**Background**

Small circuit-board workshops and school laboratories etch prototype boards in open trays, which gives uneven copper and wet floors. They need a compact PCB spray etching machine that carries boards through warm ferric chloride and leaves them in rinse water.

**Goals**

- Etch either side, or both at once, on boards 100 to 300 mm wide, from 100 mm long, in standard thicknesses of 0.8 to 3.2 mm.
- Clear 35 µm of copper in one pass at 0.2 m/min or faster. Speed settable from 0.1 to 1.5 m/min.
- Hold at least 35 L of etchant and warm it from 20 to 40 °C within two hours. Hold at least 4 L of rinse water.
- Whatever clogs or wears in the wet chamber comes out without undoing fixed piping.
- Opening the chamber or the electrics, or a low bath, stops all motion and heating independently of software.
- Any etchant leak is caught inside the machine and stops it before 0.5 L has gathered.

**Constraints**

- 30 machines a year. Factory cost aim: ¥1.2 million. Dedicated tooling must pay back within two years.
- At most 1,100 x 850 mm on the floor and 1,800 mm high, doors shut, fittings included. At most 150 kg dry.
- Etchant: ferric chloride, 40° Baumé, 1.38 kg/L, normally at 40 °C, 50 °C in a fault.
- Supply: one 100 V single-phase, 20 A NEMA L5-20 connector. Steady current at most 16 A.
- Mist leaves to the shop's scrubber through a VU65 pipe end, 76 mm outside, to JIS K 6741.
- Etchant and rinse water drain separately by gravity to a waste pit beside the machine, through nominal 16 PVC unions.

The designer's answer:

**Where the length goes**

Floor length sets the layout. A 300 mm board needs about 300 mm of rinse tray after the etching, and the etching needs dwell. At 0.2 m/min, a chamber of 305 mm gives 92 s, so the spray must remove 23 µm of copper a minute. I expect that of warm, sprayed ferric chloride, but it must be tested. With a bay at each end of the chamber, the body comes to 925 mm.

The sump therefore goes under the conveyor. A 35 L tank beside it, of the same 422 mm width and 188 mm depth, would add 441 mm, and 1,366 mm breaks the limit. Underneath, the liquid also falls back by itself. The sump has 0.218 m² of floor and a mean depth of about 183 mm: 39 L once heaters and fittings are taken off.

The filters could hang behind the machine, but a 106 mm housing behind the pipes would take the depth from 766 to 872 mm, and beside them it would block the rear covers. They stand on a bracket over the roof instead, with their bowls upward, topping out at 1,372 mm.

**A tank that is also the frame**

Ferric chloride attacks stainless steel. A titanium tank would take far more of the cost aim than a plastic one, and a moulded one would never repay its tool at 30 a year. I choose PVC sheet, routed and hot-gas welded. PP sheet also resists the etchant, but it is only about half as stiff and cannot be cemented to standard PVC pipe fittings.

The bath is 188 mm deep at its low end. Taking the wall as a cantilever from the floor, the moment is 1.38e-6 x 9.81 x 188³ / 6 = 15 N mm per mm, and 10 mm sheet sees 6 x 15 / 10² = 0.9 MPa. I allow 1.6 MPa for lasting load on welds at 50 °C. A 6 mm sheet would see 2.5 MPa. The floor, held only at its edges, would reach about 2.0 MPa, so two bearers stand under it. The longest span is then 155 mm, at under 0.5 MPa. Using 15 mm sheet throughout would add some 40 kg and break the mass limit.

The cabinet stands on a ribbed plinth 120 mm high, which holds the drain lines. Its top is a leak pan that drains into a well with a float switch. The well is 71 mm in bore and trips at a depth of about 61 mm: 0.24 L.

**Moving a board without shading it**

A mesh belt would shade the spray, so the board rides on rollers. A 100 mm board tips unless a roller stands on each side of its centre of gravity, so the pitch must stay below 50 mm. I take 45 mm, with thirteen lower rollers of 30 mm diameter. Narrow PP wheels carry the board, staggered from roller to roller.

Three pairs have solid EPDM sleeves. One pair at the entry holds etchant back; two at the exit squeeze the board. The sleeves are trued to the wheels' diameter, so that everything runs at one surface speed.

The shafts are titanium. Under about 2.5 N, from an upper roller and a share of the board, a 10 mm PVC shaft over 392 mm would sag 1.3 mm. Titanium sags 0.04 mm. This is where I spend money on metal.

Driving rollers through the chamber wall would need a seal at each, and the upper ones must rise 2.5 mm for the thickest boards. I let the shafts pass through open slots into a wet gear gallery that drains to the sump. One line shaft lies below the rollers and turns them through crossed helical gears, 9 teeth to 9. The lower gears drive the upper ones, whose coarse teeth still engage by 2.8 mm at full lift. Since every mesh opens upward, a roller lifts out with its gear and bushes once the keepers are off. Only the drive shaft needs a lip seal.

A bought 24 V gear motor turns at 30 rpm. Through 24:39 gears, the rollers make 18.5 rpm, and π x 30 x 18.5 gives 1.74 m/min. The driver limits torque to 0.8 N m, which is 1.3 N m on the line shaft.

**Spray, heat and service**

Three headers above and three below carry four flat-fan nozzles each, and each header's row of nozzles is offset by 30 mm from the last. From about 90 mm away, a 70° fan covers some 125 mm. Most tracks pass four fans; the outer 12 mm of a 300 mm board passes three. A ball valve for each bank selects the side.

The 24 nozzles pass 24 L/min of water at 0.15 MPa, or 24 / √1.38 = 20 L/min of etchant. The bought pump gives that at 14 m of head, 0.19 MPa with this liquid, which leaves 0.04 MPa for lift, filters and pipe. That is little, and must be tested. Before release these losses must also be summed, and a pump of more head taken if they exceed it. The pump's magnet coupling needs no shaft seal.

Screwed headers would have to be turned and aimed in the chamber. Mine plug onto spigots with an O-ring, and one thumb screw both aims them and holds the thrust, π/4 x 15² x 0.2 = 35 N.

Warming 39 L by 20 K, counted as water, takes 3.3 MJ. One 500 W heater would need 109 minutes before losses, too close to two hours. Two need 54. They are quartz, and their heads sit in a dry recess behind a front cover.

**Making and building thirty**

Most sheet parts are routed, pipes sawn, shafts turned and gears hobbed. The one part that gets a mould of its own is the wheel: 128 a machine, 3,840 a year. Pump, motor, valves, filters, heaters and most electrics are bought.

The plinth is welded round its drains. The tank is built on the bench, open below, so that its floor seams can be welded from both sides and watched during a water test. It then goes on the plinth, and the partitions, tray, rear walls and roof follow. Pump, heaters and headers go in next, then the drive and rollers, the filters and pipes, and last the wiring, doors and lids.

**Against the brief**

The model still lacks all the changes that this list asks for before release.

- **Boards:** met in size, missed in part at the exit. The infeed slot is 334 mm wide, the nip opens from 0.7 to 3.3 mm, and the pitch suits 100 mm boards. A long board can stop leaning on the exit sill, partly out of the water, and is then drawn in by hand. Before release, a driven roller beyond the sill, still to be tried, must carry its tail over, and the tray, now hardly longer than the board, must grow by the roller's room.
- **Copper at 0.2 m/min, and evenness at the edges:** to be tested.
- **Speed:** top met, 1.74 m/min. 0.1 m/min needs 1.7 rpm from the gear motor; steadiness there is to be tested.
- **Bath and rinse:** met, 39 L and 4.6 L. Rinse water is still and changed by hand, and its overflow is always open, so the outlet needs its hose.
- **Warm-up:** 54 minutes before losses; to be tested.
- **Service:** met. The roof hatch, 340 x 390 mm, passes wipers, the chamber's rollers and the 372 mm headers; the cleanout passes the strainer. Lower headers come out only after the chamber's rollers.
- **Stopping:** missed in part. It is met for the lids, the electrics door and a low bath, whose switches lie in the contactor's coil circuit with the leak switch. The screwed covers, over the gears for one, have no switches. Before release, those over the wet gears, the drive, the bath, the heater heads and the control box need them, in the same circuit. Their seats, cables and terminals are still to be worked out: all eight switch terminals are taken. Low level and leak share one input, so the display cannot tell them apart.
- **Leaks:** missed in part. Leaks under the tank, in the pump bay and at the rear pipes trip at about 0.24 L in the well, plus what stays on the flat pan. Drips from the filter joints over the roof are not caught. These joints are under pressure, and before release need a splash cover that drains into the pan. The bath's front and left walls are also the machine's outside, so a leak at their corner weld or the level pane reaches the shop floor. They need a gutter into the pan. Leaks from the drain lines gather on the plinth's floor, below the pan, and trip nothing. The pan holds about 12 L, less than the bath, so its outlet needs a hose to a vessel. Before release, the plinth must instead grow taller by a closed basin, below the hand holes to the drain valves, that takes this outlet and the whole bath: 39 L stand 77 mm deep on its 905 x 560 mm floor. Pan and basin each need a fall to a leak switch in the coil circuit, tested to trip before 0.5 L.
- **Size:** met, 959 x 766 x 1,592 mm over handle, drain unions and signal tower. That leaves 141 mm of length for the longer tray and 208 mm of height for the taller plinth.
- **Mass:** met, 130 kg dry against 150. The changes asked for here must still be weighed.
- **Current:** not yet shown. The one L5-20 inlet takes 10 + 3.6 + 1 = 14.6 A of 16 A by rating, but etchant loads the pump more than water. It must be measured. If the pump draws more than the 4 A that its overload relay is set to, it needs a stronger motor and a higher setting, and smaller heaters must be fitted if the sum then passes 16 A.
- **Etchant at 50 °C:** met for the tank, 0.9 against 1.6 MPa, and the VP16 pipes, 0.2 x 19 / 6 = 0.6 MPa. A thermal cut-out opens the heaters at a nominal 50 °C; before release its setting must drop by its tolerance.
- **Exhaust and drains:** met, a VU65 end and two nominal 16 unions. The unions are only 61 mm above the floor, so a can on the same floor will not fill.
- **Cost and tooling payback:** not costed; both must be worked out from quotes before release. PVC sheet and standard pipe, a single mould, and titanium kept to shafts and small wet parts serve them.

design.py (build123d, millimetres) builds the pieces and their assembly, and ends with product, the parts list, where each made piece names the folder of its shop programs. Its other words: bodies: what moves as one, the first standing still; joins: how the copies of a body hold; joints: a tree, each at 0 in the pose drawn; stops: copies that meet at the end of a range; couples: gears, screws, belts and cables; order: each copy with the way it comes from, and how far; show: about six seconds of the product at work; carries: the load of its use; yearly: how many are made in a year; spec: the ratings, loads, sizes and flows of such a product; drives: what moves each axis; tools: tool points with their payload; harnesses: wires and cables with their ends, holds and runs, cut to length. Part 1 of 7:

FILE: design.py
"""PCB spray etching machine: a conveyor etcher of welded PVC sheet. Boards run from left to right, along +x."""

import math
from collections import defaultdict, namedtuple

from build123d import *


X, Y, Z = Vector(1, 0, 0), Vector(0, 1, 0), Vector(0, 0, 1)


def grid(us, vs):
    return [(u, v) for u in us for v in vs]


def moved(points, to):
    return [(u + to[0], v + to[1]) for u, v in points]


def about(middle, half):
    return middle - half, middle + half


def grown(box, by):
    return box[0] - by, box[1] + by, box[2] - by, box[3] + by


def corners(box):
    return grid(box[:2], box[2:])


def pitch_radius(teeth):
    return teeth.module * teeth.count / math.cos(math.radians(teeth.helix)) / 2


def tip_radius(teeth):
    return pitch_radius(teeth) + (1 + teeth.shift) * teeth.module


# ---------------------------------------------------------------- Sizes. Four numbers are a rectangle: from, to, from, to.
T, THIN, THICK = 10, 5, 15  # PVC sheet
ROUT_R = 3.5  # inside corners, for a cutter of 6
COVER_R, OPENING_R, SEAM = 5, 10, 0.5  # corners of covers and of their openings; gap round what lies flush
CLEAR = {3: 3.4, 4: 4.5, 5: 5.5, 6: 6.6}  # holes for screws
COUNTERSINK = {4: 9}  # ISO 10642
WASHER, SPRING_WASHER = (10, 5.3, 1), (11.8, 6.1, 1.6)  # ISO 7089 M5, DIN 127 B M6
SPONGE_T, SPONGE_GAP, GASKET_T, GASKET_GAP = 3, 2, 2, 1.6  # flat seals, free and as tightened: sponge gives a third, solid rubber a fifth
CAP_D, CAP_HOLE = 12, (6, 3)  # caps that close the tapped holes into the gallery
WELD_V = 4  # bevel of a sheet that is let in flush: the groove is filled with rod from outside, and dressed

# Plinth
LENGTH, PLINTH_D, PLINTH_H, LEDGE = 925, 580, 120, 5
CENTRE = LENGTH / 2
HAND_W, HAND_Z, HAND_R, HAND_Y = 106, (19, 105), 12, 151
CABLE_SLOT, CABLE_SLOT_R = (362, 472, 76, 105), 14
RIB_X = (330, 598)
DRAIN_Y, DRAIN_Z, DRAIN_HOLE_D, UNION_HOLE_D, SADDLE_R = 90, 61, 24, 32, 10
DRAIN_VALVE_X, DRAIN_OUT_X = about(CENTRE, 251), about(CENTRE, 45)
# The sump drains at its low end. The tray's drain and overflow come down by the middle wall, behind the pump's way out
SUMP_DRAIN_AT, RINSE_DRAIN_AT, OVERFLOW_AT, RINSE_TURN_X = (45, DRAIN_Y), (640, 370), (640, 300), CENTRE + 345
STANDPIPE_AT, OVERFLOW_Y, OVERFLOW_Z = (781, 40), 186, (92, 503)  # the overflow crosses over the pump's doorway, and joins the drain behind its valve
# The plinth's top is one pan of 12 L under tank, heater recess, pump bay and drip tray. It drains into a well, where 0.2 L lift a float
# and drop the contactor; more than that leaves by a hose spigot at the rear, at up to 7 L/min
WELL_AT, LEAK_OUTLET_Z, LEAK_SWITCH_AT = (780, 515), 92, (768, 515)
LEAK_BRACKET = (WELL_AT[0] - 58, LEAK_SWITCH_AT[0] + 12, *about(WELL_AT[1], 12))
LEAK_THREAD, LEAK_NUT, LEAK_STEM_L, LEAK_FLOAT, LEAK_STROKE = (10, 14), (14, 5), 72, (24, 8.4, 22), 8
WEEP_X, WEEP_W, WEEP_H, RECESS_WEEP_Y = (110, 310, 490), 40, 25, 50  # notches in the feet of the sheets that stand in the pan
DRAIN_PLATE = (*about(CENTRE, 78), 1, PLINTH_H)
DRAIN_SCREWS = grid(about(CENTRE, 60), about(DRAIN_Z, 42))

# Cabinet
LEFT, RIGHT, FRONT, LOW_REAR, REAR = LEDGE, LENGTH - LEDGE, LEDGE, PLINTH_D - LEDGE, 635
IN_LEFT, IN_RIGHT, IN_FRONT, IN_REAR = LEFT + T, RIGHT - T, FRONT + T, REAR - T
MID, INNER = 608, 437  # dry face of the middle wall, wet face of the inner wall
IN_MID, GALLERY = MID - T, INNER + T
OVERHANG, TRAY_RIM, KNEE, DECK, ROOF = 498, 680, 690, 710, 850
CEILING, GALLERY_Z = ROOF - T, OVERHANG + T
SLOPE_TOP = 80
SLOPE = math.atan2(SLOPE_TOP - LEFT, ROOF - KNEE)
SLOPE_FOOT = LEFT + T / math.cos(SLOPE)
ROOF_LEFT = SLOPE_FOOT + (CEILING - KNEE) * math.tan(SLOPE)
LANE, PASS = 245, 650  # the board's middle and underside
INFEED_SLOT = (*about(LANE, 167), PASS - 2, PASS + 8)  # takes a board of 330 but no finger; what passes it clears the partitions
TRAY_Z, TRAY_NOTCH = 558, [(INNER, 645, ROUT_R), (60, 601, ROUT_R)]
RINSE_LEVEL = 594  # top of the standpipe: 4.6 L, and 7 under the tray's lowest rim
EXIT_SLOT = (*about(LANE, 185), PASS - 11, PASS + 15)
NIP_BAR_H, NIP_BAR_T = 15, 6  # behind both edges of that slot, 2 from the last rollers
CLEANOUT, CLEANOUT_LAP = (*about(LANE, 140), 400, 590), 11  # in the left wall, over the bath: for an arm to strainer, float and floor
CLEANOUT_CLEAR, CLEANOUT_RING = grown(CLEANOUT, -2 * CLEANOUT_LAP), grown(CLEANOUT, -CLEANOUT_LAP)
CLEANOUT_SCREWS = corners(CLEANOUT_RING) + grid(about(LANE, 43), CLEANOUT_RING[2:]) + grid(CLEANOUT_RING[:2], [sum(CLEANOUT[2:]) / 2])
LEVEL_WINDOW, LEVEL_R, LEVEL_LAP, LEVEL_Z, MARK_H = (55, 152, 222, 486), 22, 15, 380, 4
ACCESS_OPENING, ACCESS_LAP = (357, 569, 150, 350), 12
ACCESS_SCREWS = corners(grown(ACCESS_OPENING, -ACCESS_LAP))
ACCESS_CLEAR = (*grown(ACCESS_OPENING, -2 * ACCESS_LAP)[:2], *grown(ACCESS_OPENING, -4)[2:])
FINGER_D, FINGER_Z = 32, 319
# The bath, 188 deep, presses with 2.6 kPa: at most 0.9 MPa in walls and floor. Welded PVC bears about 1.6 MPa for good at 50 C.
SUMP_Z, SUMP_FALL, BEARER_Y = 182, 1, (180, 320)  # underside at the low end, degrees
SUMP_X = IN_LEFT + T * math.sin(math.radians(SUMP_FALL))
RECESS_X, RECESS_Y, RECESS_Z, RECESS_R = 330, 120, 400, 4  # dry corner for the heater heads
SEAM_WINDOW = (IN_FRONT + T, RECESS_Y - 3 * T, 0, 170)  # in its side: it looks along the underside of the tank's front seam
HOOD_FOOT_X, HOOD_TOP_X, HOOD_TOP_Y, HOOD_Z = 625, 692, about(LANE, 50), ROOF - THIN
CHAMBER_HATCH, GALLERY_HATCH, HATCH_R, REBATE = (242, 582, 30, 420), (182, 538, 494, 604), 6, 7
LID, LID_RIM, LID_T, PANE_LAP = (225, 597, FRONT, 442), 12, 6, 20
LID_PLAY, CURB_W, LID_KEY_L = 2, 8, 22  # the lid is laid on by hand, and grows 1 mm when warm
LID_SEAT = grown(LID, -THIN - LID_PLAY)
GALLERY_PANE = grown(GALLERY_HATCH, PANE_LAP)
PANE_SCREWS = grid((GALLERY_HATCH[0] - PANE_LAP / 2, sum(GALLERY_HATCH[:2]) / 2, GALLERY_HATCH[1] + PANE_LAP / 2), grown(GALLERY_HATCH, PANE_LAP / 2)[2:])
LID_TOP, LID_HANDLE_X, LID_HANDLE, LID_HANDLE_GAP = ROOF + LID_RIM + LID_T, 422, (-66, 66, 0, 40), (-46, 46, -T, 32)
INNER_GRIP, INNER_GRIP_X = (-8, 8, -50, 50), grown(CHAMBER_HATCH, -40)[:2]
# Two full filters of 45 N stress the bracket to 1.4 MPa and lower it by 0.2; a wrench on a bowl, 20 N m, makes it 3.4. Cool, its welds bear about 4 for good.
BRACKET_X, BRACKET_Y, SHELF, BRACKET_RAIL_Z, POST_X = 150, 445, 1042, 1010, 560
LID_SWITCH_X, LID_SWITCH_Z, REED_CASE, REED_T = (POST_X + IN_MID) / 2, LID_TOP + 7, (-14, 14, -7, 7), 7
# Two more reeds lie flush in the roof, at the lids' front left corner: the outer lid's opens at 7 of lift, the inner lid's at 9
ROOF_REED_X, ROOF_REED_Y, REED_LEAD_L = LID[0] - 4, (50, 115), 26

# Doors
PUMP_OPENING, MAINS_OPENING = (631, 887, 149, 487), (64, 520, 149, 478)
DOOR_GAP, DOOR_R, HINGE_GAP, HINGE_OUT, HINGE_L, LEAF_T = 1.5, 2, 5, 2.5, 36, 2  # 150 N on an open door's handle bend a leaf with 150 MPa
PUMP_PIVOT = (PUMP_OPENING[1] - HINGE_GAP / 2, FRONT - HINGE_OUT)
MAINS_PIVOT = (RIGHT + HINGE_OUT, MAINS_OPENING[0] + HINGE_GAP / 2)
PUMP_HINGE_Z, MAINS_HINGE_Z = (192, 444), about(sum(MAINS_OPENING[2:]) / 2, 121)
TAPE_W, TAPE_T, HINGE_TAPE_T, COLLAR_GRIP = 8, 2, 7, 0.4  # sponge seals in the end door's gaps and round the breaker's nose
HINGE_SCREW_OFF, HINGE_SCREW_Z, HINGE_PILOT_D, HINGE_PILOT_L = 13, (-11, 11), 2.3, 8.6
PUMP_CATCH, MAINS_CATCH = (PUMP_OPENING[0] + 14, 420), (MAINS_OPENING[1] - 14, 440)
CATCH_BLOCK, MAGNET_D, MAGNET_T, STRIKE_D, STRIKE_T = (-32, 12, -15, 15), 15, 5, 18, 1
VENT_AT, VENT_PITCH, VENT_RINGS, VENT_D, SMALL_VENT_D, PUMP_FINGER_X = (760, 250), 20, 3, 10, 6, 679
HANDLE_Y, HANDLE_Z, HANDLE_SPAN, HANDLE_LEG, HANDLE_REACH = 505, 317, 108, 14, 39
BREAKER_AT, INLET_AT = (454, 348), (461, 216)
BREAKER_SCREWS, INLET_SCREWS, POLE_PITCH, BREAKER_ENTRY = grid((-23, 23), [0]), grid((-26, 26), (-26, 26)), 14, 37
BREAKER_WINDOW, BREAKER_STAND = (*about(BREAKER_AT[0], 11), *about(BREAKER_AT[1], 22)), (-32, 32, -25, 25)
INLET_CORNER, INLET_HOLE_D, INLET_L, BREAKER_L, BREAKER_H = (420, 252), 45, 42, 47, 72  # the end door is notched round the inlet

# Rear covers
GALLERY_OPENING, DRIVE_OPENING, SERVICE_OPENING = (17, 596, 574, 720), (654, 892, 530, 680), (600, 880, 160, 462)
GALLERY_COVER, DRIVE_COVER, SERVICE_COVER = (8, 605, 557, 737), grown(DRIVE_OPENING, 20), grown(SERVICE_OPENING, 22)
GALLERY_SCREWS, GALLERY_COVER_T = grid(range(48, 600, 108), (565, 729)), 8
DRIVE_SCREWS = grid((664, 882), (520, 690))
SERVICE_SCREWS = grid((589, 740, 891), (149, 473))
DRIVE_VENTS, SERVICE_VENTS = grid(range(725, 830, 20), range(565, 650, 20)), grid(range(680, 840, 25), range(300, 410, 25))
PIPE_COVER, PIPE_COVER_Y, PIPE_COVER_LUG = (225, 570, 380, 825), 724, (-14, 14, -20, 20)
PIPE_COVER_SCREWS = grid((PIPE_COVER[0] - 9, PIPE_COVER[1] + 9), (528, 790))
DRIP_TRAY, DRIP_TRAY_Z = (*grown(PIPE_COVER, THIN + 1)[:2], LOW_REAR, PIPE_COVER_Y + THIN + 1), (340, PIPE_COVER[2] - 2)  # stays on when the cover is off
DRIP_DRAIN = (DRIP_TRAY[1] - 55, DRIP_TRAY[1] - 15, DRIP_TRAY_Z[0], DRIP_TRAY_Z[0] + 10)  # through the wall, into the pan

# Conveyor
ROLLER_PITCH, ROLLER_D, SHAFT_D, JOURNAL_D, BOARD_T = 45, 30, 10, 8, 1.6
CORE_D = 16  # of the squeeze rollers: with its rubber, an upper one bears on the board with 5.7 N
NIP = (0.7, 3.3)  # between the rollers of a pair, at rest and at the keeper: boards of 0.8 to 3.2
WORK_BOARD = (345, 595, *about(LANE, 150))
LOWER_X = [35 + ROLLER_PITCH * i for i in range(13)]
BETWEEN_X = [x + ROLLER_PITCH / 2 for x in LOWER_X]
UPPER_X, SQUEEZE_X = LOWER_X[4:], (LOWER_X[4], *LOWER_X[-2:])
LOWER_Z, RIDING_Z, UPPER_Z = PASS - ROLLER_D / 2, PASS + BOARD_T + ROLLER_D / 2, [PASS + gap + ROLLER_D / 2 for gap in NIP]
ROLLERS = grid(LOWER_X, [LOWER_Z]) + [(x, RIDING_Z if x > WORK_BOARD[0] else UPPER_Z[0]) for x in UPPER_X]
WHEEL_ROLLERS, SQUEEZE_ROLLERS = [r for r in ROLLERS if r[0] not in SQUEEZE_X], [r for r in ROLLERS if r[0] in SQUEEZE_X]
WHEELS, WHEEL_PITCH, SLEEVE_L, SLEEVE_BORE, KNURL_L = 8, 44, 366, CORE_D - 0.5, 338
PRESS, SEAT_PRESS = 0.05, 0.09  # interference in plastic: of pins and stems; of bushes, bearings and wheels
SLIP, RUN, SLIDE, LEAD_IN = 0.05, 0.1, 0.2, 0.5  # play of a pinned hub, a plain bearing and a bush in its slot; chamfer where pieces go together
SLIP_BORE = SHAFT_D + SLIP
SLOT_WIDTHS, BUSH_BORE, BUSH_FLANGE = (12, 16), 8.1, 2  # the rails' open slots, for the lower and for the upper bush
BUSH_L, COMB_SLOT_W, COMB_LAP = 18, 9, 2  # a lower bush stands out behind the rear rail, where a comb on the keeper holds it down
BUSH_D, FLOATING_D = SLOT_WIDTHS[0] - RUN, SLOT_WIDTHS[1] - SLIDE
RAIL_TOP, RAIL_STEP = UPPER_Z[1] + FLOATING_D / 2, (184, LOWER_Z + SLOT_WIDTHS[0] / 2 + RUN)  # in the infeed bay, just over the bushes
FRONT_RAIL, FRONT_RAIL_Y = (IN_LEFT, IN_MID, 610, RAIL_TOP), 55
REAR_RAIL, REAR_RAIL_T = (19, 592, 576, RAIL_TOP), 12
REAR_RAIL_Y = GALLERY + REAR_RAIL_T
RAIL_SCREWS = grid([BETWEEN_X[i] for i in (1, 4, 7, 10)], (584, 606))
RAIL_DOWELS, DOWEL_D = grid([BETWEEN_X[i] for i in (2, 9)], [595]), 10
ROLLER_WINDOWS = [(22, 182, 615, 690), (203, 499, 615, 745), (518, MID, 615, 745)]  # in the inner wall: infeed bay, spray chamber, exit bay
INFEED_KEEPER_X, CHAMBER_KEEPER_X, EXIT_KEEPER_X = ((xs[0] - T, xs[-1] + T) for xs in (LOWER_X[:4], UPPER_X[:-2], UPPER_X[-2:]))
KEEPER_Y, KEEPER_EDGES = (FRONT_RAIL_Y - THICK / 2, GALLERY + REAR_RAIL_T / 2), (-5.5, 6.5)
KEEPER_SCREWS = [(BETWEEN_X[i], RAIL_STEP[1]) for i in (0, 2)] + [(BETWEEN_X[i], RAIL_TOP) for i in (5, 8, 11)]
THUMB_SCREW_L = 20
END_FLOAT = 0.5  # between 5 and 42 C the cabinet grows 1 mm more than a roller's shaft
Teeth = namedtuple("Teeth", "count module helix shift backlash")  # a helix over 0 is right-handed; the backlash is the pair's
PINION_TEETH, WHEEL_TEETH = Teeth(24, 1.5, 0, 0, 0.25), Teeth(39, 1.5, 0, 0, 0.25)
# A lower roller's gear crosses the line shaft's below it and drives the upper roller's above it. Coarse and helical, that pair has a
# contact ratio of 2.1 at rest, 1.9 on a board of 1.6 and 1.5 at the keeper, where its teeth still engage by 2.8.
ROLLER_TEETH, UPPER_TEETH = Teeth(9, 2.5, 45, 0, 0.5), Teeth(9, 2.5, -45, -0.3, 0.5)
REDUCTION = PINION_TEETH.count / WHEEL_TEETH.count
GEAR_W, HUB_D, HUB_L, PIN_D, FLAT = 12, 18, 10, 3, 1
THRUST_D, THRUST_L, PIN_OFF = 14, 2, (GEAR_W + HUB_L) / 2
LINE_Y, LINE_Z = 487, LOWER_Z - 2 * pitch_radius(ROLLER_TEETH)
# The wet line shaft and the dry drive shaft end in crossed tangs, and an Oldham block between them takes up 1 of offset. 1.3 N m press its slots with 18 MPa.
LINE_X, DRIVE_SHAFT_X, TANG_SLOT, TANG_L, TANG_GAP = (24, 592), (598, 905), 4, 10, 0.4
TANG_T, COUPLING_X = TANG_SLOT - SLIP, (LINE_X[1] + TANG_GAP - TANG_L, DRIVE_SHAFT_X[0] - TANG_GAP + TANG_L)
SHAFT_CHAMFER, SEAL_CONE_L, WAIST_D, WAIST_X, PIN_MOUTH_D = 0.8, 4, 9.8, (700, 858), 3.8
HANGER_X = [LOWER_X[0] + 27.5, LOWER_X[6] + 27.5, BETWEEN_X[11]]  # the last gear is turned round, and the hanger between two hubs takes the thrust
HANGER_SCREW_Z, HANGER_L, HANGER_T = (582.5, 592), 40, 12
HUB_SIDES = [1] * (len(LOWER_X) - 1) + [-1]
MOTOR_PLATE_X, TAIL_PLATE_X, BEARING_D, BEARING_W, BEARING_SHOULDER_D = 690, 860, 26, 8, 22
MOTOR_PLATE, TAIL_PLATE = ((GALLERY, rear, GALLERY_Z, DECK - T) for rear in (580, LINE_Y + 35))
PLATE_TENON_Y = about(LINE_Y, 18)
SEAL_D, SEAL_W, SHAFT_HOLE_D, WINDING_HOLE_D = 22, 7, 12, 22
SEAL_PLATE, SEAL_SCREWS = (*about(LINE_Y, 30), *about(LINE_Z, 20)), grid(about(LINE_Y, 21), [LINE_Z])
COUPLING_HOLE_D, PLATE_RING_D, PLATE_RING_SEAT_D = 21, 23, 29.5
GALLERY_DRAINS, GALLERY_DRAIN_D = grid([LOWER_X[i] for i in (1, 4, 11)], [GALLERY_Z + 9]), 20
DRIVE_GEAR_X = MOTOR_PLATE_X - THRUST_L - HUB_L - GEAR_W / 2
COLLAR_X = TAIL_PLATE_X + T + END_FLOAT
LINE_PIN_X, DRIVE_PIN_X = [x + side * PIN_OFF for x, side in zip(LOWER_X, HUB_SIDES)], [DRIVE_GEAR_X + PIN_OFF, COLLAR_X + THRUST_L + HUB_L / 2]
PIN_X = LINE_PIN_X + DRIVE_PIN_X
KEY_FLATS, KEY_DEPTH, KEY_PILOT_D, KEY_PILOT_L, SET_SCREW_L = 5, 6, 5.1, 9, 5
ROLLER_PIN_Y = LINE_Y + PIN_OFF
MOTOR_Y, MOTOR_PCD, MOTOR_L, MOTOR_PILOT_D = LINE_Y + pitch_radius(PINION_TEETH) + pitch_radius(WHEEL_TEETH), 70, 92, 24
MOTOR_SCREWS = grid(*[about(0, MOTOR_PCD / math.sqrt(8))] * 2)
WIPER_L, WIPER_T, WIPER_LIP, WIPER_BAR, WIPER_PRESS = 340, 2, 37, 18, 0.75
WIPER_Z, WIPER_SCREWS = (LOWER_Z - 30, 805), grid((-150, -50, 50, 150), [0])  # the lower wiper's bar and the curtain's
CURTAIN_LAP, CURTAIN_DROP = 10, (115, 146)  # from the bar to its shoulders and to its hem
WIPER_WINDOW = (*about(LANE, WIPER_L / 2 + 2), WIPER_Z[0] + 15, WIPER_Z[1] - 15)
WIPER_BOLTS = [at for z in WIPER_Z for at in moved(WIPER_SCREWS, (LANE, z))]
WIPER_X = [x - ROLLER_D / 2 - WIPER_T + WIPER_PRESS for x in SQUEEZE_X[:2]]  # the partitions' right faces, which the hatch reaches
PARTITION_X, TENON_Z, RELIEF_W = [x - T for x in WIPER_X], 805, 8

# Pipe to JIS K 6741 and its socket fittings; inset: from a fitting's centre to the pipe's end
Pipe = namedtuple("Pipe", "d bore socket_d inset depth elbow")
VP16 = Pipe(22, 16, 29, 13, 30, "Elbow")
VP25 = Pipe(32, 25, 40, 18, 40, "Suction elbow")
VU65 = Pipe(76, 71, 83, 42, 35, "Exhaust elbow")
CEMENT, PIPE_PLAY = 0.1, 0.4  # play of a cemented socket, and of a pipe in a wall
UNION_NUT_D, UNION_THREAD, UNION_INSET, RIB_H = 46, 36, 8, 1.5
Valve = namedtuple("Valve", "pipe length inset nut_from nut_to nut_d ball_d neck handle")
DN15, DN25 = Valve(VP16, 98, 23, 16, 35, UNION_NUT_D, 28, 44, 64), Valve(VP25, 130, 27, 23, 47, 66, 44, 56, 84)

# Exhaust
EXHAUST_X, EXHAUST_Z, EXHAUST_TOP, COUPLING_L = (146, 640), 1189, 1302, 80
ROOF_PORT_D, HOOD_PORT_D, HOOD_PORT_X = 68, 58, EXHAUST_X[1] + 5

# Filters and their pipes
FILTER_X, FILTER_Y, FILTER_Z = (315, 447), 490, SHELF + THICK
HEAD_D, HEAD_H, HEAD_FLOOR, PORT_H, PORT_REACH, BOWL_THREAD, CARTRIDGE_L = 106, 69, 41, 19, 60, 96, 250
BOWL_RING_D, RING_CORD, RING_GROOVE_W, RING_SEAT_H = 86, 3, 4, 2.4  # O-rings are squeezed by a fifth
PORT_RING, PORT_DEPTH, PORT_NOSE = (19, 2.5), 16, 14  # an O-ring lies between the floor of each port and the nose of its union
FILTER_PAD = (-58, 58, *about(0, FILTER_Y - BRACKET_Y))
FILTER_SCREWS = grid((-32, 32), (-22, 22))
PORT_Z, RETURN_Z, UNION_SEAT = FILTER_Z + PORT_H, 980, 78
OUTLET_Y, RISER_Y = about(FILTER_Y, 213)
G1, G34, G12, G38, G14, R18 = 33.25, 26.44, 20.96, 16.66, 13.16, 9.73  # pipe threads G1, G3/4, G1/2, G3/8, G1/4, R1/8
R18_PITCH, R18_CORE = 0.907, 8.8
GAUGES, GAUGE_TURN, GAUGE_H = [(114, 460), (114, 555)], -55, 107
# A gauge drops through a plain hole, and is never turned: its lock nut and its hose connector are screwed on from below
GAUGE_Z, GAUGE_HOLE_D, GAUGE_STEM, GAUGE_NUT, CONNECTOR_THREAD, CONNECTOR_L = ROOF + GASKET_GAP, 14, 30, (19, 6), 11, 21
CASE_D, DIAL_D, DIAL_Y = 74, 68, 14
CASE_RIM, GLASS_Z, GLASS_T = 4, 5, 2  # over the dial's seat

# Spray banks, pump and heaters
FEED_Y, SPRAY_VALVE_Z = 665, 880
FEED_X = [x + 87 for x in FILTER_X]
HEADER_X, HEADER_Z = [BETWEEN_X[i] for i in (5, 7, 9)], (PASS + 120, PASS - 120)
HEADER_D, HEADER_BORE, HEADER_Y, HEADER_SOCKET = 30, 15, (64, INNER - 1), 16
# A header plugs onto a spigot. Its thumb screw enters a seat there, which aims the nozzles and takes the 35 N of thrust at 2 bar.
MOUTH_D, MOUTH_L, MOUTH_CONE_L, HEADER_SCREW_IN, SCREW_SEAT_D, SCREW_SEAT_R = 17, 13, 1.5, 8, 5.2, 6
SPIGOT_L, SPIGOT_BORE, SPIGOT_GROOVE, SPIGOT_RING_D = 21, 8, (-19, -16), 11.5
SMALL_CORD, SMALL_SEAT_H = 2, 1.6
FORK_SLOT, FORK_Y = 18, (IN_FRONT + 13, 80)  # the header's front end lies on the edges of a fork, between which a nozzle passes
FORK_DROP = math.sqrt(HEADER_D ** 2 - FORK_SLOT ** 2) / 2
Plug = namedtuple("Plug", "thread pitch core length tapped ring flats")
HEADER_PLUG, MANIFOLD_PLUG, PLUG_HEAD = Plug(G38, 1.337, 15.25, 8, 10.5, 17, 19), Plug(G12, 1.814, 19, 12, 15, 21, 22), 7
NOZZLES, NOZZLE_SEAT, NOZZLE_FLAT, FAN_TURN = 4, 13, 20, 6  # the fans are turned so that they overlap without meeting
NOZZLE_PITCH, HEADER_NAMES = 90, ("Entry spray header", "Spray header", "Exit spray header")
NOZZLE_Y = [[LANE + NOZZLE_PITCH * (k - (NOZZLES - 1) / 2 + third / 3) for k in range(NOZZLES)] for third in (-1, 0, 1)]
MANIFOLD_X, MANIFOLD_D, MANIFOLD_H, MANIFOLD_BORE, MANIFOLD_SOCKET = about(HEADER_X[1], 117.5), 50, 50, 18, 13
MANIFOLD_SCREWS, SPOT_FACE_D, SPOT_FACE_H, RING_SEAT_D = grid(about(HEADER_X[1], 57.5), (-15, 15)), 12, 1, 38
GAUGE_TAP_X, GAUGE_TAP_L, NIPPLE_HOLE_D, NIPPLE_RING_D = sum(HEADER_X[:2]) / 2, 10, 18, 20
PUMP_X, PUMP_Y, PUMP_Z, PUMP_FOOT, IMPELLER_R = 750, 135, 250, 65, 56
PUMP_INLET, PUMP_OUTLET = 236, (-43, 198, 84)  # the ends of its ports, from the fan end of the axis
PUMP_NUT_D, PUMP_NUT_THREAD, PUMP_RING_D = 62, 52, 30
PUMP_UNION_FACE, PUMP_UNION_SEAT = 16, 22  # a union's sealing face and pipe seat, from the port's end
PUMP_SCREWS, PUMP_FOOT_T = grid((-61, 61), (60, 140)), 4
PUMP_STAND = (*about(PUMP_X, 72), PUMP_Y + 30, PUMP_Y + 170)
STRAINER_X, STRAINER_Y, CROSS_Y, DELIVERY_Z, RISER_UNION_Y = 300, 400, 510, 430, 618
SUCTION_VALVE_X, SUCTION_SADDLE_X = 625, 540
STRAINER_D, STRAINER_GRIP, STRAINER_DEPTH, STRAINER_HOLE_D = 48, 25, 72, 4
STRAINER_HOLES = grid(range(8, 70, 7), [X.rotate(Axis.Z, 22.5 + 45 * k) for k in range(4)])
# The float opens between levels of 325 and 310: over the sensors' tops at 280 and the heaters' at 248, and under the running bath's 357.
# Each gland takes a box spanner, straight through the front opening and over its lead; a heater's may be 66 across.
HEATER_X = sum(ACCESS_OPENING[:2]) / 2
HEATERS, FLOAT_AT, (CUTOUT_AT, PROBE_AT) = grid(about(HEATER_X, 45), [235]), (400, 330), grid(about(HEATER_X, 18), [275])
FLOAT_HOLE_D, FLOAT_THREAD, FLOAT_PIVOT, FLOAT_NUT, REST_PLAY = 16.5, 26, (0, 3, 19), (24, 8), 6
SENSORS, HEATER_D, HEATER_LEAD, SENSOR_HEAD = [PROBE_AT, CUTOUT_AT], 25, (0, 0, -54), 24
HEAD_Y, ELECTRODE_AT = RECESS_Y - T - GASKET_GAP, (415, 220)
HEATER_GUARD, HEATER_GUARD_Z, GUARD_HOLE_D = (*about(HEATER_X, 81), RECESS_Y, 385), 350, 16
GUARD_HOLES, REST_WINDOW = grid(range(415, 520, 32), range(150, 360, 40)), (*grown(HEATER_GUARD, -15)[:2], 270, 335)

# Control box, on a pipe union as its swivel
BOX_X, BOX_Y, BOX_Z, BOX_T = (655, 920), (415, 590), (808, 1140), 8
BOX_IN = grown((*BOX_X, *BOX_Z), -BOX_T)
SWIVEL_X, SWIVEL_Y, SWIVEL_BORE, SWIVEL_RING_D, SWIVEL_RING, SWIVEL_POST_T = sum(BOX_X) / 2, 515, 44, 86, 8, 20
SWIVEL_FACE, SWIVEL_STOP, TAB_X, TAB_H = 772, 55, (SWIVEL_X + 45, SWIVEL_X + 103), 30
NECK_D, SWIVEL_NUT_D, SWIVEL_THREAD = 60, 90, 78
DOUBLER_T = 20  # on the floor, round the neck
POST_GAP, NUT_LOCK_AT = 3, (0, SWIVEL_NUT_D / 2, -12)
NUT_LOCK_L = (SWIVEL_NUT_D - SWIVEL_THREAD) / 2
FASCIA_WINDOW, FASCIA_Y, FASCIA_T, FASCIA_LAP = (673, 901, 937, 1094), BOX_Y[0] + BOX_T, 2, 8
DISPLAY, KEYS, KEY_D = (708, 803, 1002, 1079), grid((710, 755, 800), [970]), 35
OVERLAY_T = 0.25
PAD_AT, PAD_D, MENU_D = (853, 1039), 66, 38
PAD_SWITCHES = [(26, 0), (0, 26), (-26, 0), (0, -26)]
ROCKER_AT, ROCKER_WINDOW, TAB_PITCH, TAB_TIP = (853, 861), (837, 869, 830, 885), 10, 27
CONTROL_BOARD, BOARD_R, BOARD_HOLE_D, SPACER_D, SPACER_L = (676, 898, 942, 1094), 3, 3.2, 10, 8
BOARD_Y, BOARD_SCREWS = FASCIA_Y + FASCIA_T + SPACER_L, [*corners(grown(CONTROL_BOARD, -6)), (777.5, 948), (732.5, 990), (822, 995), (815, 1088), (892, 1005)]
KEY_SWITCHES, KEY_H, KEY_CHAMFER, STEM_D, STEM_L = [*KEYS, PAD_AT, *moved(PAD_SWITCHES, PAD_AT)], 5, 0.6, 3.5, 3.3
KEY_GAP = 0.3  # behind the overlay, so that the film holds no key down
KEY_LIP, KEY_LIP_T, MENU_LIP_T, PAD_RECESS = 2, 2.5, 1.2, 2  # lips keep the keys behind the fascia, the menu key behind the pad
BOARD_PLUGS = {"J1": "+24V GND MAIN HEAT PUMP RUN SPEED PULSE ALARM SAFE LID LEVEL NTC GND HOLD".split(), "J2": ["FUSED", "ON"], "J3": ["+24V_ON", "GREEN", "AMBER", "RED"]}
BOX_SCREW_Y, BOX_SCREW_Z, EDGE_THREAD = BOX_Y[1] - T / 2, (838, 974, 1110), 14
SOUND_HOLES, SOUND_HOLE_D = grid(range(700, 730, 9), range(1060, 1080, 9)), 3  # in the back, for the buzzer
TOWER_AT, POLE_HOLE_D, POLE_H, TOWER_D, TOWER_BASE_H, TIER_H, TOWER_SCREW_Z = (832, 545), 16.2, 232, 40, 119, 31, 29
TIER_LOCK_D, TIER_LOCK_H, TIER_BARB = 36, 5, 0.35  # the tiers click onto each other
STOP_BOX, STOP_TOP, CONTACT_L = (92, 186, 50, 140), 954, 45
STOP_AT = (sum(STOP_BOX[:2]) / 2, sum(STOP_BOX[2:]) / 2)
STOP_SCREWS = grid(about(STOP_AT[0], 28), [ROOF + THICK / 2])

# Mains box behind the end door
MAINS_X, MAINS_BOX, MAINS_PLATE, MAINS_PLATE_T = 833, (36, 546, PLINTH_H, 485), (70, 418, 150, 440), 2
PLATE_X = MAINS_X + MAINS_PLATE_T
MAINS_DRAINS = grid([IN_RIGHT - T], range(80, 530, 110))  # in its floor; it is shut against the pump bay, and its 27 W warm it by 15 K
GUARD_X, GUARD_T, GUARD_PLAY, GUARD_TONGUE = 901.5, 3, 3, 8  # a screwed cover behind the door, over all that is live
GUARD_POSTS, GUARD_POST_D = [(84, 456), (390, 456), (509, 400), (509, 280)], 12
DIN_Y, DIN_Z, DIN_H = (106, 406), (394, 236), 7.5
DIN_X, DIN_SCREW_Y = PLATE_X + DIN_H, (DIN_Y[0] + 12, DIN_Y[1] - 12)
DUCT_W, DUCT_H, DUCT_WALL, DUCT_Y, DUCT_Z = 30, 50, 1.2, (70, 390), (325, 157)
DUCT_SCREW_IN, SLOT_PITCH, SLOT_W = 35, 20, 12
SLOT_Y = range(DUCT_Y[0] + SLOT_PITCH, DUCT_Y[1], SLOT_PITCH)
RISER_DUCT_Y, RISER_DUCT_Z = SLOT_Y[0], (DUCT_Z[1] + DUCT_W / 2 + 2, DUCT_Z[0] - DUCT_W / 2 - 2)
DUCT_SCREWS = [*grid((DUCT_Y[0] + DUCT_SCREW_IN, DUCT_Y[1] - DUCT_SCREW_IN), DUCT_Z),
               *grid([RISER_DUCT_Y], (RISER_DUCT_Z[0] + DUCT_SCREW_IN, RISER_DUCT_Z[1] - DUCT_SCREW_IN))]
EARTH_STUDS, STUD_L, NUT_H, LUG_T, LOCK_WASHER_T = grid([407], (158, 180, 202, 270)), 16, 3.2, 0.8, 0.5
BREAKER_STAND_T = IN_RIGHT - BREAKER_L - MAINS_X
DOOR_SWITCH_Y, EARTH_HOLE, ELECTRODE_HOLE = 460, (847, 450), (452, 240)
DOOR_MAGNET_AT, DOOR_MAGNET_SUNK, BREAKER_SHOULDER = (DOOR_SWITCH_Y, 465), 3, 9

# Units on the rails. A port is a row of screw clamps: its side (1 above, -1 below), its middle along the rail, their number and pitch.
Unit = namedtuple("Unit", "rail ys width height depth ports")
ENTRY = 20  # from the rail's face to the wire entries
CONTROL_WAYS = 8
RAIL_UNITS = {
    "Sensor terminals": Unit(0, (130,), 22, 50, 42, {"field": (1, 0, 4, 5), "panel": (-1, 0, 4, 5)}),
    "Switch terminals": Unit(0, (250,), 36, 50, 42, {"field": (1, 0, 8, 4.2), "panel": (-1, 0, 8, 4.2)}),
    "Leak terminals": Unit(0, (112,), 12, 50, 42, {"field": (1, 0, 2, 5), "panel": (-1, 0, 2, 5)}),
    "Heater terminals": Unit(0, (150, 170, 190), 16, 50, 42, {"field": (1, 0, 2, 7), "panel": (-1, 0, 2, 7)}),
    "Pump terminals": Unit(0, (210,), 23, 50, 42, {"field": (1, 0, 3, 7), "panel": (-1, 0, 3, 7)}),
    "Control terminals": Unit(0, (290, 330), 38, 40, 42, {"field": (1, 0, CONTROL_WAYS, 4.2), "panel": (-1, 0, CONTROL_WAYS, 4.2)}),
    "Motor driver": Unit(0, (370,), 41, 60, 56, {"field": (1, 0, 8, 5), "panel": (-1, 0, 6, 5)}),
    "Power supply": Unit(1, (133,), 52.5, 90, 54, {"dc": (1, -3, 4, 5), "ac": (-1, -3, 2, 7)}),
    "Noise filter": Unit(1, (170,), 20, 80, 50, {"in": (1, 0, 2, 7), "out": (-1, 0, 3, 6)}),
    "Supply fuse": Unit(1, (190,), 18, 80, 56, {"out": (1, 0, 1, 7), "in": (-1, 0, 1, 7)}),
    "Pump relay": Unit(1, (210,), 18, 85, 58, {"coil": (1, 0, 2, 7), "contact": (-1, 0, 2, 7)}),
    "Overload relay": Unit(1, (230,), 18, 85, 58, {"alarm": (1, 0, 2, 7), "line": (-1, 0, 2, 7)}),
    "Pump fuse": Unit(1, (250,), 18, 80, 56, {"in": (1, 0, 1, 7), "out": (-1, 0, 1, 7)}),
    "Heater fuse": Unit(1, (270,), 18, 80, 56, {"in": (1, 0, 1, 7), "out": (-1, 0, 1, 7)}),
    "Solid state relay": Unit(1, (310,), 35, 85, 58, {"input": (1, 0, 2, 7), "load": (-1, 0, 2, 10)}),
    "Contactor": Unit(1, (355,), 54, 85, 58, {"hold": (1, -23, 2, 4), "control": (1, -5, 4, 5), "out": (1, 15, 2, 10), "in": (-1, 15, 2, 10)}),
}

# Ways for the cables. A gland: its size, its seat and the way its dome points. A tie mount: its seat, its normal, the cable's way and size.
Gland = namedtuple("Gland", "thread flats height bore")
M12, M16, M16_WIDE = Gland(12, 15, 22, 6), Gland(16, 19, 25, 7.2), Gland(16, 19, 25, 8.8)
GLAND_PIECES = {M12: "Small gland", M16: "Large gland", M16_WIDE: "Bundle gland"}
GLAND_X, GLAND_THREAD_L, GLAND_PITCH = DIN_X + ENTRY, 8, 1.5
ROOF_GLANDS = {"bath": (M16, 120), "heater 1": (M12, 145), "heater 2": (M12, 170), "cutout": (M12, 195), "pump": (M12, 220),
               "switches": (M16_WIDE, 250), "leak": (M12, 95), "control": (M16, 310), "motor": (M16, 370)}
REAR_GLAND, STOP_HOLE = (MID + 13, 675), (STOP_BOX[0] + 33, ROOF + 22)
GLANDS = {**{name: (size, Vector(GLAND_X, y, MAINS_BOX[3]), -Z) for name, (size, y) in ROOF_GLANDS.items()},
          "rear": (M16_WIDE, Vector(REAR_GLAND[0], REAR, REAR_GLAND[1]), Y), "earth": (M12, Vector(*EARTH_HOLE, PLINTH_H), Z),
          "electrode": (M12, Vector(MAINS_X - T, *ELECTRODE_HOLE), -X)}
RECESS_HOLES, RECESS_HOLE_D, CABLE_WINDOW = [(95, 190), (60, 384)], 26, (788, 852, GALLERY_Z + 1, GALLERY_Z + 30)
UNDER_TRAY, TIE_H, PUMP_GLAND = TRAY_Z - T, 4, (12, -100, 82)
TIES = {
    "heaters 1": ((465, RECESS_Y - T, 180), -Y, X, 6), "heaters 2": ((570, RECESS_Y - T, 190), -Y, X, 12),
    **{f"heaters {k}": ((MID, 120, z), X, Z, 12) for k, z in enumerate((270, 360, 450), 3)},
    **{f"heaters {k}": ((x, 170, UNDER_TRAY), -Z, X, 12) for k, x in enumerate((690, 785), 6)},
    "bath 1": ((450, 60, RECESS_Z), -Z, X, 4), "bath 2": ((560, 60, RECESS_Z), -Z, X, 7), "bath 3": ((MID, 70, 465), X, Z, 7),
    **{f"bath {k}": ((x, 120, UNDER_TRAY), -Z, X, 7) for k, x in enumerate((690, 785), 4)},
    "electrode 1": ((685, ELECTRODE_AT[0], PLINTH_H), Z, X, 5), "electrode 2": ((765, ELECTRODE_HOLE[0], PLINTH_H), Z, X, 5),
    "pump tie": ((MAINS_X - T, 220, 475), -X, Z, 6),
    "motor 1": ((TAIL_PLATE_X, 510, 560), -X, -Z, 7), "motor 2": ((842, 465, GALLERY_Z), Z, -Y, 7),
    "control 1": ((BOX_IN[1], 495, 950), -X, -Z, 7), "control 2": ((820, 470, GALLERY_Z), Z, -Y, 7), "control 3": ((830, 370, UNDER_TRAY), -Z, -Y, 7),
    "stop 1": ((STOP_HOLE[0], 122, ROOF + THICK), Z, Y, 4),
    **{f"stop {k}": ((94, y, ROOF), Z, Y, 4 if y < LANE else 7) for k, y in enumerate(range(200, 610, 135), 2)},
    **{f"stop {k}": ((x, REAR, CEILING - 2), Y, X, 7) for k, x in enumerate(range(165, 580, 135), 6)},
    "lid tie": ((LID_SWITCH_X, 600, ROOF), Z, Y, 4), "reeds 1": ((207, 195, ROOF), Z, Y, 5), "reeds 2": ((150, 305, ROOF), Z, -X, 5),
    **{f"leak {k}": ((MAINS_X - T, y, z), -X, way, 5)
       for k, (y, z, way) in enumerate(((WELL_AT[1], 232, Z), (490, 365, Z), *((y, 425, -Y) for y in (395, 295, 195)), (ROOF_GLANDS["leak"][1], 475, Z)), 1)},
    "switches 1": ((MID - 7, REAR, 760), Y, -Z, 8), "switches 2": ((MID, 585, 580), X, -Z, 8), "switches 3": ((720, 600, GALLERY_Z), Z, X, 8),
    "switches 4": ((798, 500, GALLERY_Z), Z, -Y, 8), **{f"switches {k}": ((810, y, UNDER_TRAY), -Z, -Y, 8) for k, y in enumerate((385, 310), 5)},
    "inlet tie": ((MAINS_X, 500, 338), X, Z, 7), "door tie": ((PLATE_X, 408, 424), X, -Z, 5),
}
HOSE_D, HOSE_GRIP, HOSE_CLIP_H, NIPPLE_L = 6, 10, 12, 20
HOSE_CLIPS = [((180, IN_REAR, 560), -Y, X), ((110, IN_REAR, 728), -Y, Z)]

# Pipe runs: the size, then ends and corners with the pipe that lies between them. Each corner takes an elbow.
OUTLET_X, OUTLET_AT_Y = PUMP_X + PUMP_OUTLET[0], PUMP_Y + PUMP_OUTLET[1]
UNION_Y = about(FILTER_Y, PORT_REACH + UNION_SEAT)
RUNS = {
    "sump drain": (VP16, (DRAIN_VALVE_X[0] - DN15.inset, DRAIN_Y, DRAIN_Z), "Sump drain nipple", (*SUMP_DRAIN_AT, DRAIN_Z),
                   "Sump drain pipe", (*SUMP_DRAIN_AT, SUMP_Z + T)),
    "rinse drain": (VP16, (DRAIN_VALVE_X[1] + DN15.inset, DRAIN_Y, DRAIN_Z), "Drain nipple", (RINSE_TURN_X, DRAIN_Y, DRAIN_Z), "Rinse rear pipe",
                    (RINSE_TURN_X, RINSE_DRAIN_AT[1], DRAIN_Z), "Rinse cross pipe", (*RINSE_DRAIN_AT, DRAIN_Z), "Rinse drain pipe", (*RINSE_DRAIN_AT, TRAY_Z)),
    "sump outlet": (VP16, (DRAIN_VALVE_X[0] + DN15.inset, DRAIN_Y, DRAIN_Z), "Drain cross pipe", (DRAIN_OUT_X[0], DRAIN_Y, DRAIN_Z),
                    "Drain outlet pipe", (DRAIN_OUT_X[0], 0, DRAIN_Z)),
    "rinse outlet": (VP16, (DRAIN_VALVE_X[1] - DN15.inset, DRAIN_Y, DRAIN_Z), "Drain cross pipe", (DRAIN_OUT_X[1] + VP16.inset, DRAIN_Y, DRAIN_Z)),
    "rinse spout": (VP16, (DRAIN_OUT_X[1], DRAIN_Y - VP16.inset, DRAIN_Z), "Drain outlet pipe", (DRAIN_OUT_X[1], 0, DRAIN_Z)),
    "overflow": (VP16, (DRAIN_OUT_X[1], DRAIN_Y + VP16.inset, DRAIN_Z), "Overflow nipple", (DRAIN_OUT_X[1], OVERFLOW_Y, DRAIN_Z), "Overflow cross pipe",
                 (OVERFLOW_AT[0], OVERFLOW_Y, OVERFLOW_Z[0]), "Overflow pipe", (*OVERFLOW_AT, OVERFLOW_Z[0]), "Overflow down pipe", (*OVERFLOW_AT, OVERFLOW_Z[1]),
                 "Overflow upper pipe", (*STANDPIPE_AT, OVERFLOW_Z[1]), "Standpipe", (*STANDPIPE_AT, RINSE_LEVEL)),
    "leak outlet": (VP16, (WELL_AT[0], WELL_AT[1] + 33, LEAK_OUTLET_Z), "Leak outlet pipe", (WELL_AT[0], PLINTH_D + VP16.depth, LEAK_OUTLET_Z)),
    "tank outlet": (VP25, (SUCTION_VALVE_X - DN25.inset, CROSS_Y, PUMP_Z), "Suction cross pipe", (STRAINER_X, CROSS_Y, PUMP_Z), "Strainer pipe",
                    (STRAINER_X, STRAINER_Y, PUMP_Z)),
    "suction": (VP25, (SUCTION_VALVE_X + DN25.inset, CROSS_Y, PUMP_Z), "Suction nipple", (PUMP_X, CROSS_Y, PUMP_Z), "Pump inlet pipe",
                (PUMP_X, PUMP_Y + PUMP_INLET + PUMP_UNION_SEAT, PUMP_Z)),
    "delivery": (VP16, (OUTLET_X, OUTLET_AT_Y, PUMP_Z + PUMP_OUTLET[2] + PUMP_UNION_SEAT), "Pump outlet pipe", (OUTLET_X, OUTLET_AT_Y, DELIVERY_Z), "Delivery pipe",
                 (OUTLET_X, CROSS_Y, DELIVERY_Z), "Delivery cross pipe", (FILTER_X[1], CROSS_Y, DELIVERY_Z), "Delivery rear pipe",
                 (FILTER_X[1], RISER_UNION_Y - UNION_INSET, DELIVERY_Z)),
    "riser": (VP16, (FILTER_X[1], RISER_UNION_Y + UNION_INSET, DELIVERY_Z), "Riser nipple", (FILTER_X[1], RISER_Y, DELIVERY_Z), "Riser pipe",
              (FILTER_X[1], RISER_Y, RETURN_Z - VP16.inset)),
    "upper inlet": (VP16, (FILTER_X[1] - VP16.inset, RISER_Y, RETURN_Z), "Inlet cross pipe", (FILTER_X[0], RISER_Y, RETURN_Z), "Filter drop pipe",
                    (FILTER_X[0], RISER_Y, PORT_Z), "Filter nipple", (FILTER_X[0], UNION_Y[1], PORT_Z)),
    "lower inlet": (VP16, (FILTER_X[1], RISER_Y, RETURN_Z + VP16.inset), "Filter drop pipe", (FILTER_X[1], RISER_Y, PORT_Z), "Filter nipple",
                    (FILTER_X[1], UNION_Y[1], PORT_Z)),
    **{name: (VP16, (feed, FEED_Y, SPRAY_VALVE_Z + DN15.inset), "Valve nipple", (feed, FEED_Y, RETURN_Z), "Offset pipe", (x, FEED_Y, RETURN_Z),
              "Return pipe", (x, OUTLET_Y, RETURN_Z), "Filter drop pipe", (x, OUTLET_Y, PORT_Z), "Filter nipple", (x, UNION_Y[0], PORT_Z))
       for name, x, feed in zip(("upper return", "lower return"), FILTER_X, FEED_X)},
    "upper feed": (VP16, (FEED_X[0], FEED_Y, HEADER_Z[0] + MANIFOLD_H / 2 - MANIFOLD_SOCKET), "Upper feed pipe",
                   (FEED_X[0], FEED_Y, SPRAY_VALVE_Z - DN15.inset)),
    "lower feed": (VP16, (MANIFOLD_X[1] - MANIFOLD_SOCKET, FEED_Y, HEADER_Z[1]), "Lower feed nipple", (FEED_X[1], FEED_Y, HEADER_Z[1]),
                   "Lower feed pipe", (FEED_X[1], FEED_Y, SPRAY_VALVE_Z - DN15.inset)),
    "entry exhaust": (VU65, (EXHAUST_X[0], LANE, EXHAUST_Z - VU65.inset), "Exhaust riser", (EXHAUST_X[0], LANE, ROOF + COUPLING_L - VU65.depth)),

    "exit exhaust": (VU65, (EXHAUST_X[0] + VU65.inset, LANE, EXHAUST_Z), "Exhaust cross pipe", (EXHAUST_X[1], LANE, EXHAUST_Z), "Exhaust riser",
                     (EXHAUST_X[1], LANE, ROOF + COUPLING_L - VU65.depth)),
    "exhaust outlet": (VU65, (EXHAUST_X[0], LANE, EXHAUST_Z + VU65.inset), "Exhaust outlet", (EXHAUST_X[0], LANE, EXHAUST_TOP)),
}


# ---------------------------------------------------------------- Places
def flat(z):
    """A sheet drawn in (x, y), from z upward."""
    return Pos(0, 0, z)


def facing(y):
    """A sheet drawn in (x, z), from y toward the front."""
    return Location(Plane.XZ.offset(-y))


def across(x):
    """A sheet drawn in (y, z), from x toward the right."""
    return Location(Plane.YZ.offset(x))


def aim(at, z_dir, x_dir=None):
    """The piece's origin at a point, its z along z_dir."""
    return Location(Plane(at, x_dir or (Z if abs(z_dir.X) > 0.5 else X), z_dir))


def leaning(foot, top, along):
    """A sheet whose outer face rises from foot to top, with a level edge along its x."""
    return Location(Plane(foot, along, along.cross(Vector(top) - Vector(foot))))


def lay_runs():
    """Each pipe's size and cut length, the places of pipes and elbows, and each run's copies with the way they point."""
    cuts, places, chains = {}, defaultdict(list), defaultdict(list)
    for run, (size, *way) in RUNS.items():
        points, names = [Vector(p) for p in way[::2]], way[1::2]
        heads = [(b - a).normalized() for a, b in zip(points, points[1:])]
        for k, (name, head) in enumerate(zip(names, heads)):
            turns = k + 1 < len(names)
            start, end = points[k] + head * (size.inset if k else 0), points[k + 1] - head * (size.inset if turns else 0)
            cuts[name] = size, (end - start).length
            laid = [(name, aim(start, head, heads[k - 1] if k else None))] + ([(size.elbow, aim(points[k + 1], heads[k + 1], -head))] if turns else [])
            for piece, place in laid:
                places[piece].append(place)
                chains[run].append((f"{piece}-{len(places[piece])}", head))
    return cuts, places, chains


PIPE_CUTS, PIPE_PLACES, CHAINS = lay_runs()


# ---------------------------------------------------------------- Features, added to the open sketch or part
def outline(*points):
    """A closed outline through (u, v), or (u, v, corner radius)."""
    Polygon(*(p[:2] for p in points), align=None)
    for u, v, radius in (p for p in points if len(p) == 3):
        fillet(vertices().sort_by_distance((u, v, 0))[0], radius)


def rect(u0, u1, v0, v1, r=0, mode=Mode.ADD):
    with Locations(((u0 + u1) / 2, (v0 + v1) / 2)):
        if r:
            RectangleRounded(u1 - u0, v1 - v0, r, mode=mode)
        else:
            Rectangle(u1 - u0, v1 - v0, mode=mode)


def window(box, r=ROUT_R):
    rect(*box, r, Mode.SUBTRACT)


def mortise(box):
    """A seat for a sheet's square edge: the cutter runs out sideways at both ends."""
    left, right, low, high = grown(box, RUN)
    rect(left, right, low, high, mode=Mode.SUBTRACT)
    with Locations(*grid([(left + right) / 2], (low + ROUT_R, high - ROUT_R))):
        SlotCenterToCenter(right - left, 2 * ROUT_R, mode=Mode.SUBTRACT)


def tenon(edge, low, high):
    """The points of a tenon on an outline's right edge, with a relief for the cutter at each root."""
    root = edge - RELIEF_W / 2
    return [(edge, low - RELIEF_W), (root, low - RELIEF_W, ROUT_R), (root, low, ROUT_R), (edge + T - SEAM, low),
            (edge + T - SEAM, high), (root, high, ROUT_R), (root, high + RELIEF_W, ROUT_R), (edge, high + RELIEF_W)]


def holes(d, points):
    with Locations(*points):
        Circle(d / 2, mode=Mode.SUBTRACT)


def weep_notches(places):
    for u in places:
        window((*about(u, WEEP_W / 2), 0, PLINTH_H + WEEP_H))


def rod(d, at, way, length, mode=Mode.ADD):
    with Locations(aim(at, way)):
        Cylinder(d / 2, length, align=(Align.CENTER, Align.CENTER, Align.MIN), mode=mode)


def bore(d, at, way, depth):
    rod(d, at, way, depth, Mode.SUBTRACT)


def tapped_hole(d, at, way, pitch=0.7):
    """A blind thread in a sheet's edge, its core drilled three pitches deeper."""
    core, floor = (d - pitch) / 2, EDGE_THREAD + 3 * pitch
    with Locations(aim(at, way)):
        add(lathe_part((0, 0), (d / 2, 0), (d / 2, EDGE_THREAD), (core, EDGE_THREAD), (core, floor), (0, floor + 0.6 * core)), mode=Mode.SUBTRACT)


def ring_groove(hole, at, way):
    """A face groove for an O-ring of that bore."""
    inner, outer = about((hole + RING_CORD) / 2, RING_GROOVE_W / 2)
    groove = lathe_part((inner, 0), (outer, 0), (outer, RING_SEAT_H), (inner, RING_SEAT_H))
    add(aim(at, way) * groove, mode=Mode.SUBTRACT)


def weld_bevel():
    """Round the upper face's outline."""
    chamfer(faces().sort_by(Axis.Z)[-1].outer_wire().edges(), WELD_V)


def block(x0, x1, y0, y1, z0, z1, mode=Mode.ADD):
    with Locations((x0, y0, z0)):
        Box(x1 - x0, y1 - y0, z1 - z0, align=Align.MIN, mode=mode)


def turned(*profile, mode=Mode.ADD):
    """A closed profile of (radius, z), or (radius, z, fillet), revolved about z."""
    with BuildSketch(Plane.XZ) as section:
        outline(*profile)
    revolve(section.sketch, Axis.Z, mode=mode)


def hexagon(flats, z0, z1, mode=Mode.ADD):
    with BuildSketch(Plane.XY.offset(z0)) as section:
        RegularPolygon(flats / 2, 6, major_radius=False)
    extrude(section.sketch, z1 - z0, mode=mode)


def sheet(box, t=T, r=0, drilled=()):
    """A rectangular sheet; drilled: pairs of a diameter and its places."""
    with BuildPart() as p:
        with BuildSketch():
            rect(*box, r)
            for d, points in drilled:
                holes(d, points)
        extrude(amount=t)
    return p.part


def shaped_sheet(points, t=T):
    with BuildPart() as p:
        with BuildSketch():
            outline(*points)
        extrude(amount=t)
    return p.part


def slanted_sheet(place, front_view, end_view):
    """A sheet with bevelled edges, lying in its own XY plane. Its outlines are those that it has at its place, in (x, z) and in (y, z)."""
    with BuildPart() as p:
        with BuildSketch(Plane(place.inverse() * facing(0))):
            outline(*front_view)
        extrude(amount=-REAR)
        with BuildSketch(Plane(place.inverse() * across(0))):
            outline(*end_view)
        extrude(amount=LENGTH, mode=Mode.INTERSECT)
    return p.part


def ring(outside, inside, length):
    with BuildPart() as p:
        with BuildSketch():
            Circle(outside / 2)
            if inside:
                Circle(inside / 2, mode=Mode.SUBTRACT)
        extrude(amount=length)
    return p.part


def lathe_part(*profile):
    with BuildPart(mode=Mode.PRIVATE) as p:
        turned(*profile)
    return p.part


# ---------------------------------------------------------------- Plinth
PLINTH_INSIDE = (T, LENGTH - T, T, PLINTH_D - T)


def make_plinth_floor():
    return sheet(PLINTH_INSIDE)


def make_plinth_top():
    with BuildPart() as p:
        with BuildSketch():
            rect(*PLINTH_INSIDE)
            holes(VP16.d + CEMENT, [SUMP_DRAIN_AT])
            holes(VP16.d + PIPE_PLAY, [RINSE_DRAIN_AT])  # this pipe and the next two are welded in
            holes(VP16.socket_d + PIPE_PLAY, [OVERFLOW_AT])
            holes(VU65.d + PIPE_PLAY, [WELL_AT])
            holes(M12.thread, [EARTH_HOLE])
            holes(SMALL_VENT_D, MAINS_DRAINS)
        extrude(amount=T)
        weld_bevel()
    return p.part


def make_plinth_front():
    with BuildPart() as p:
        with BuildSketch():
            rect(0, LENGTH, 0, PLINTH_H)
            for x in DRAIN_VALVE_X:
                window((*about(x, HAND_W / 2), *HAND_Z), HAND_R)
            holes(UNION_HOLE_D, grid(DRAIN_OUT_X, [DRAIN_Z]))
            holes(5, DRAIN_SCREWS)
        extrude(amount=T)
    return p.part
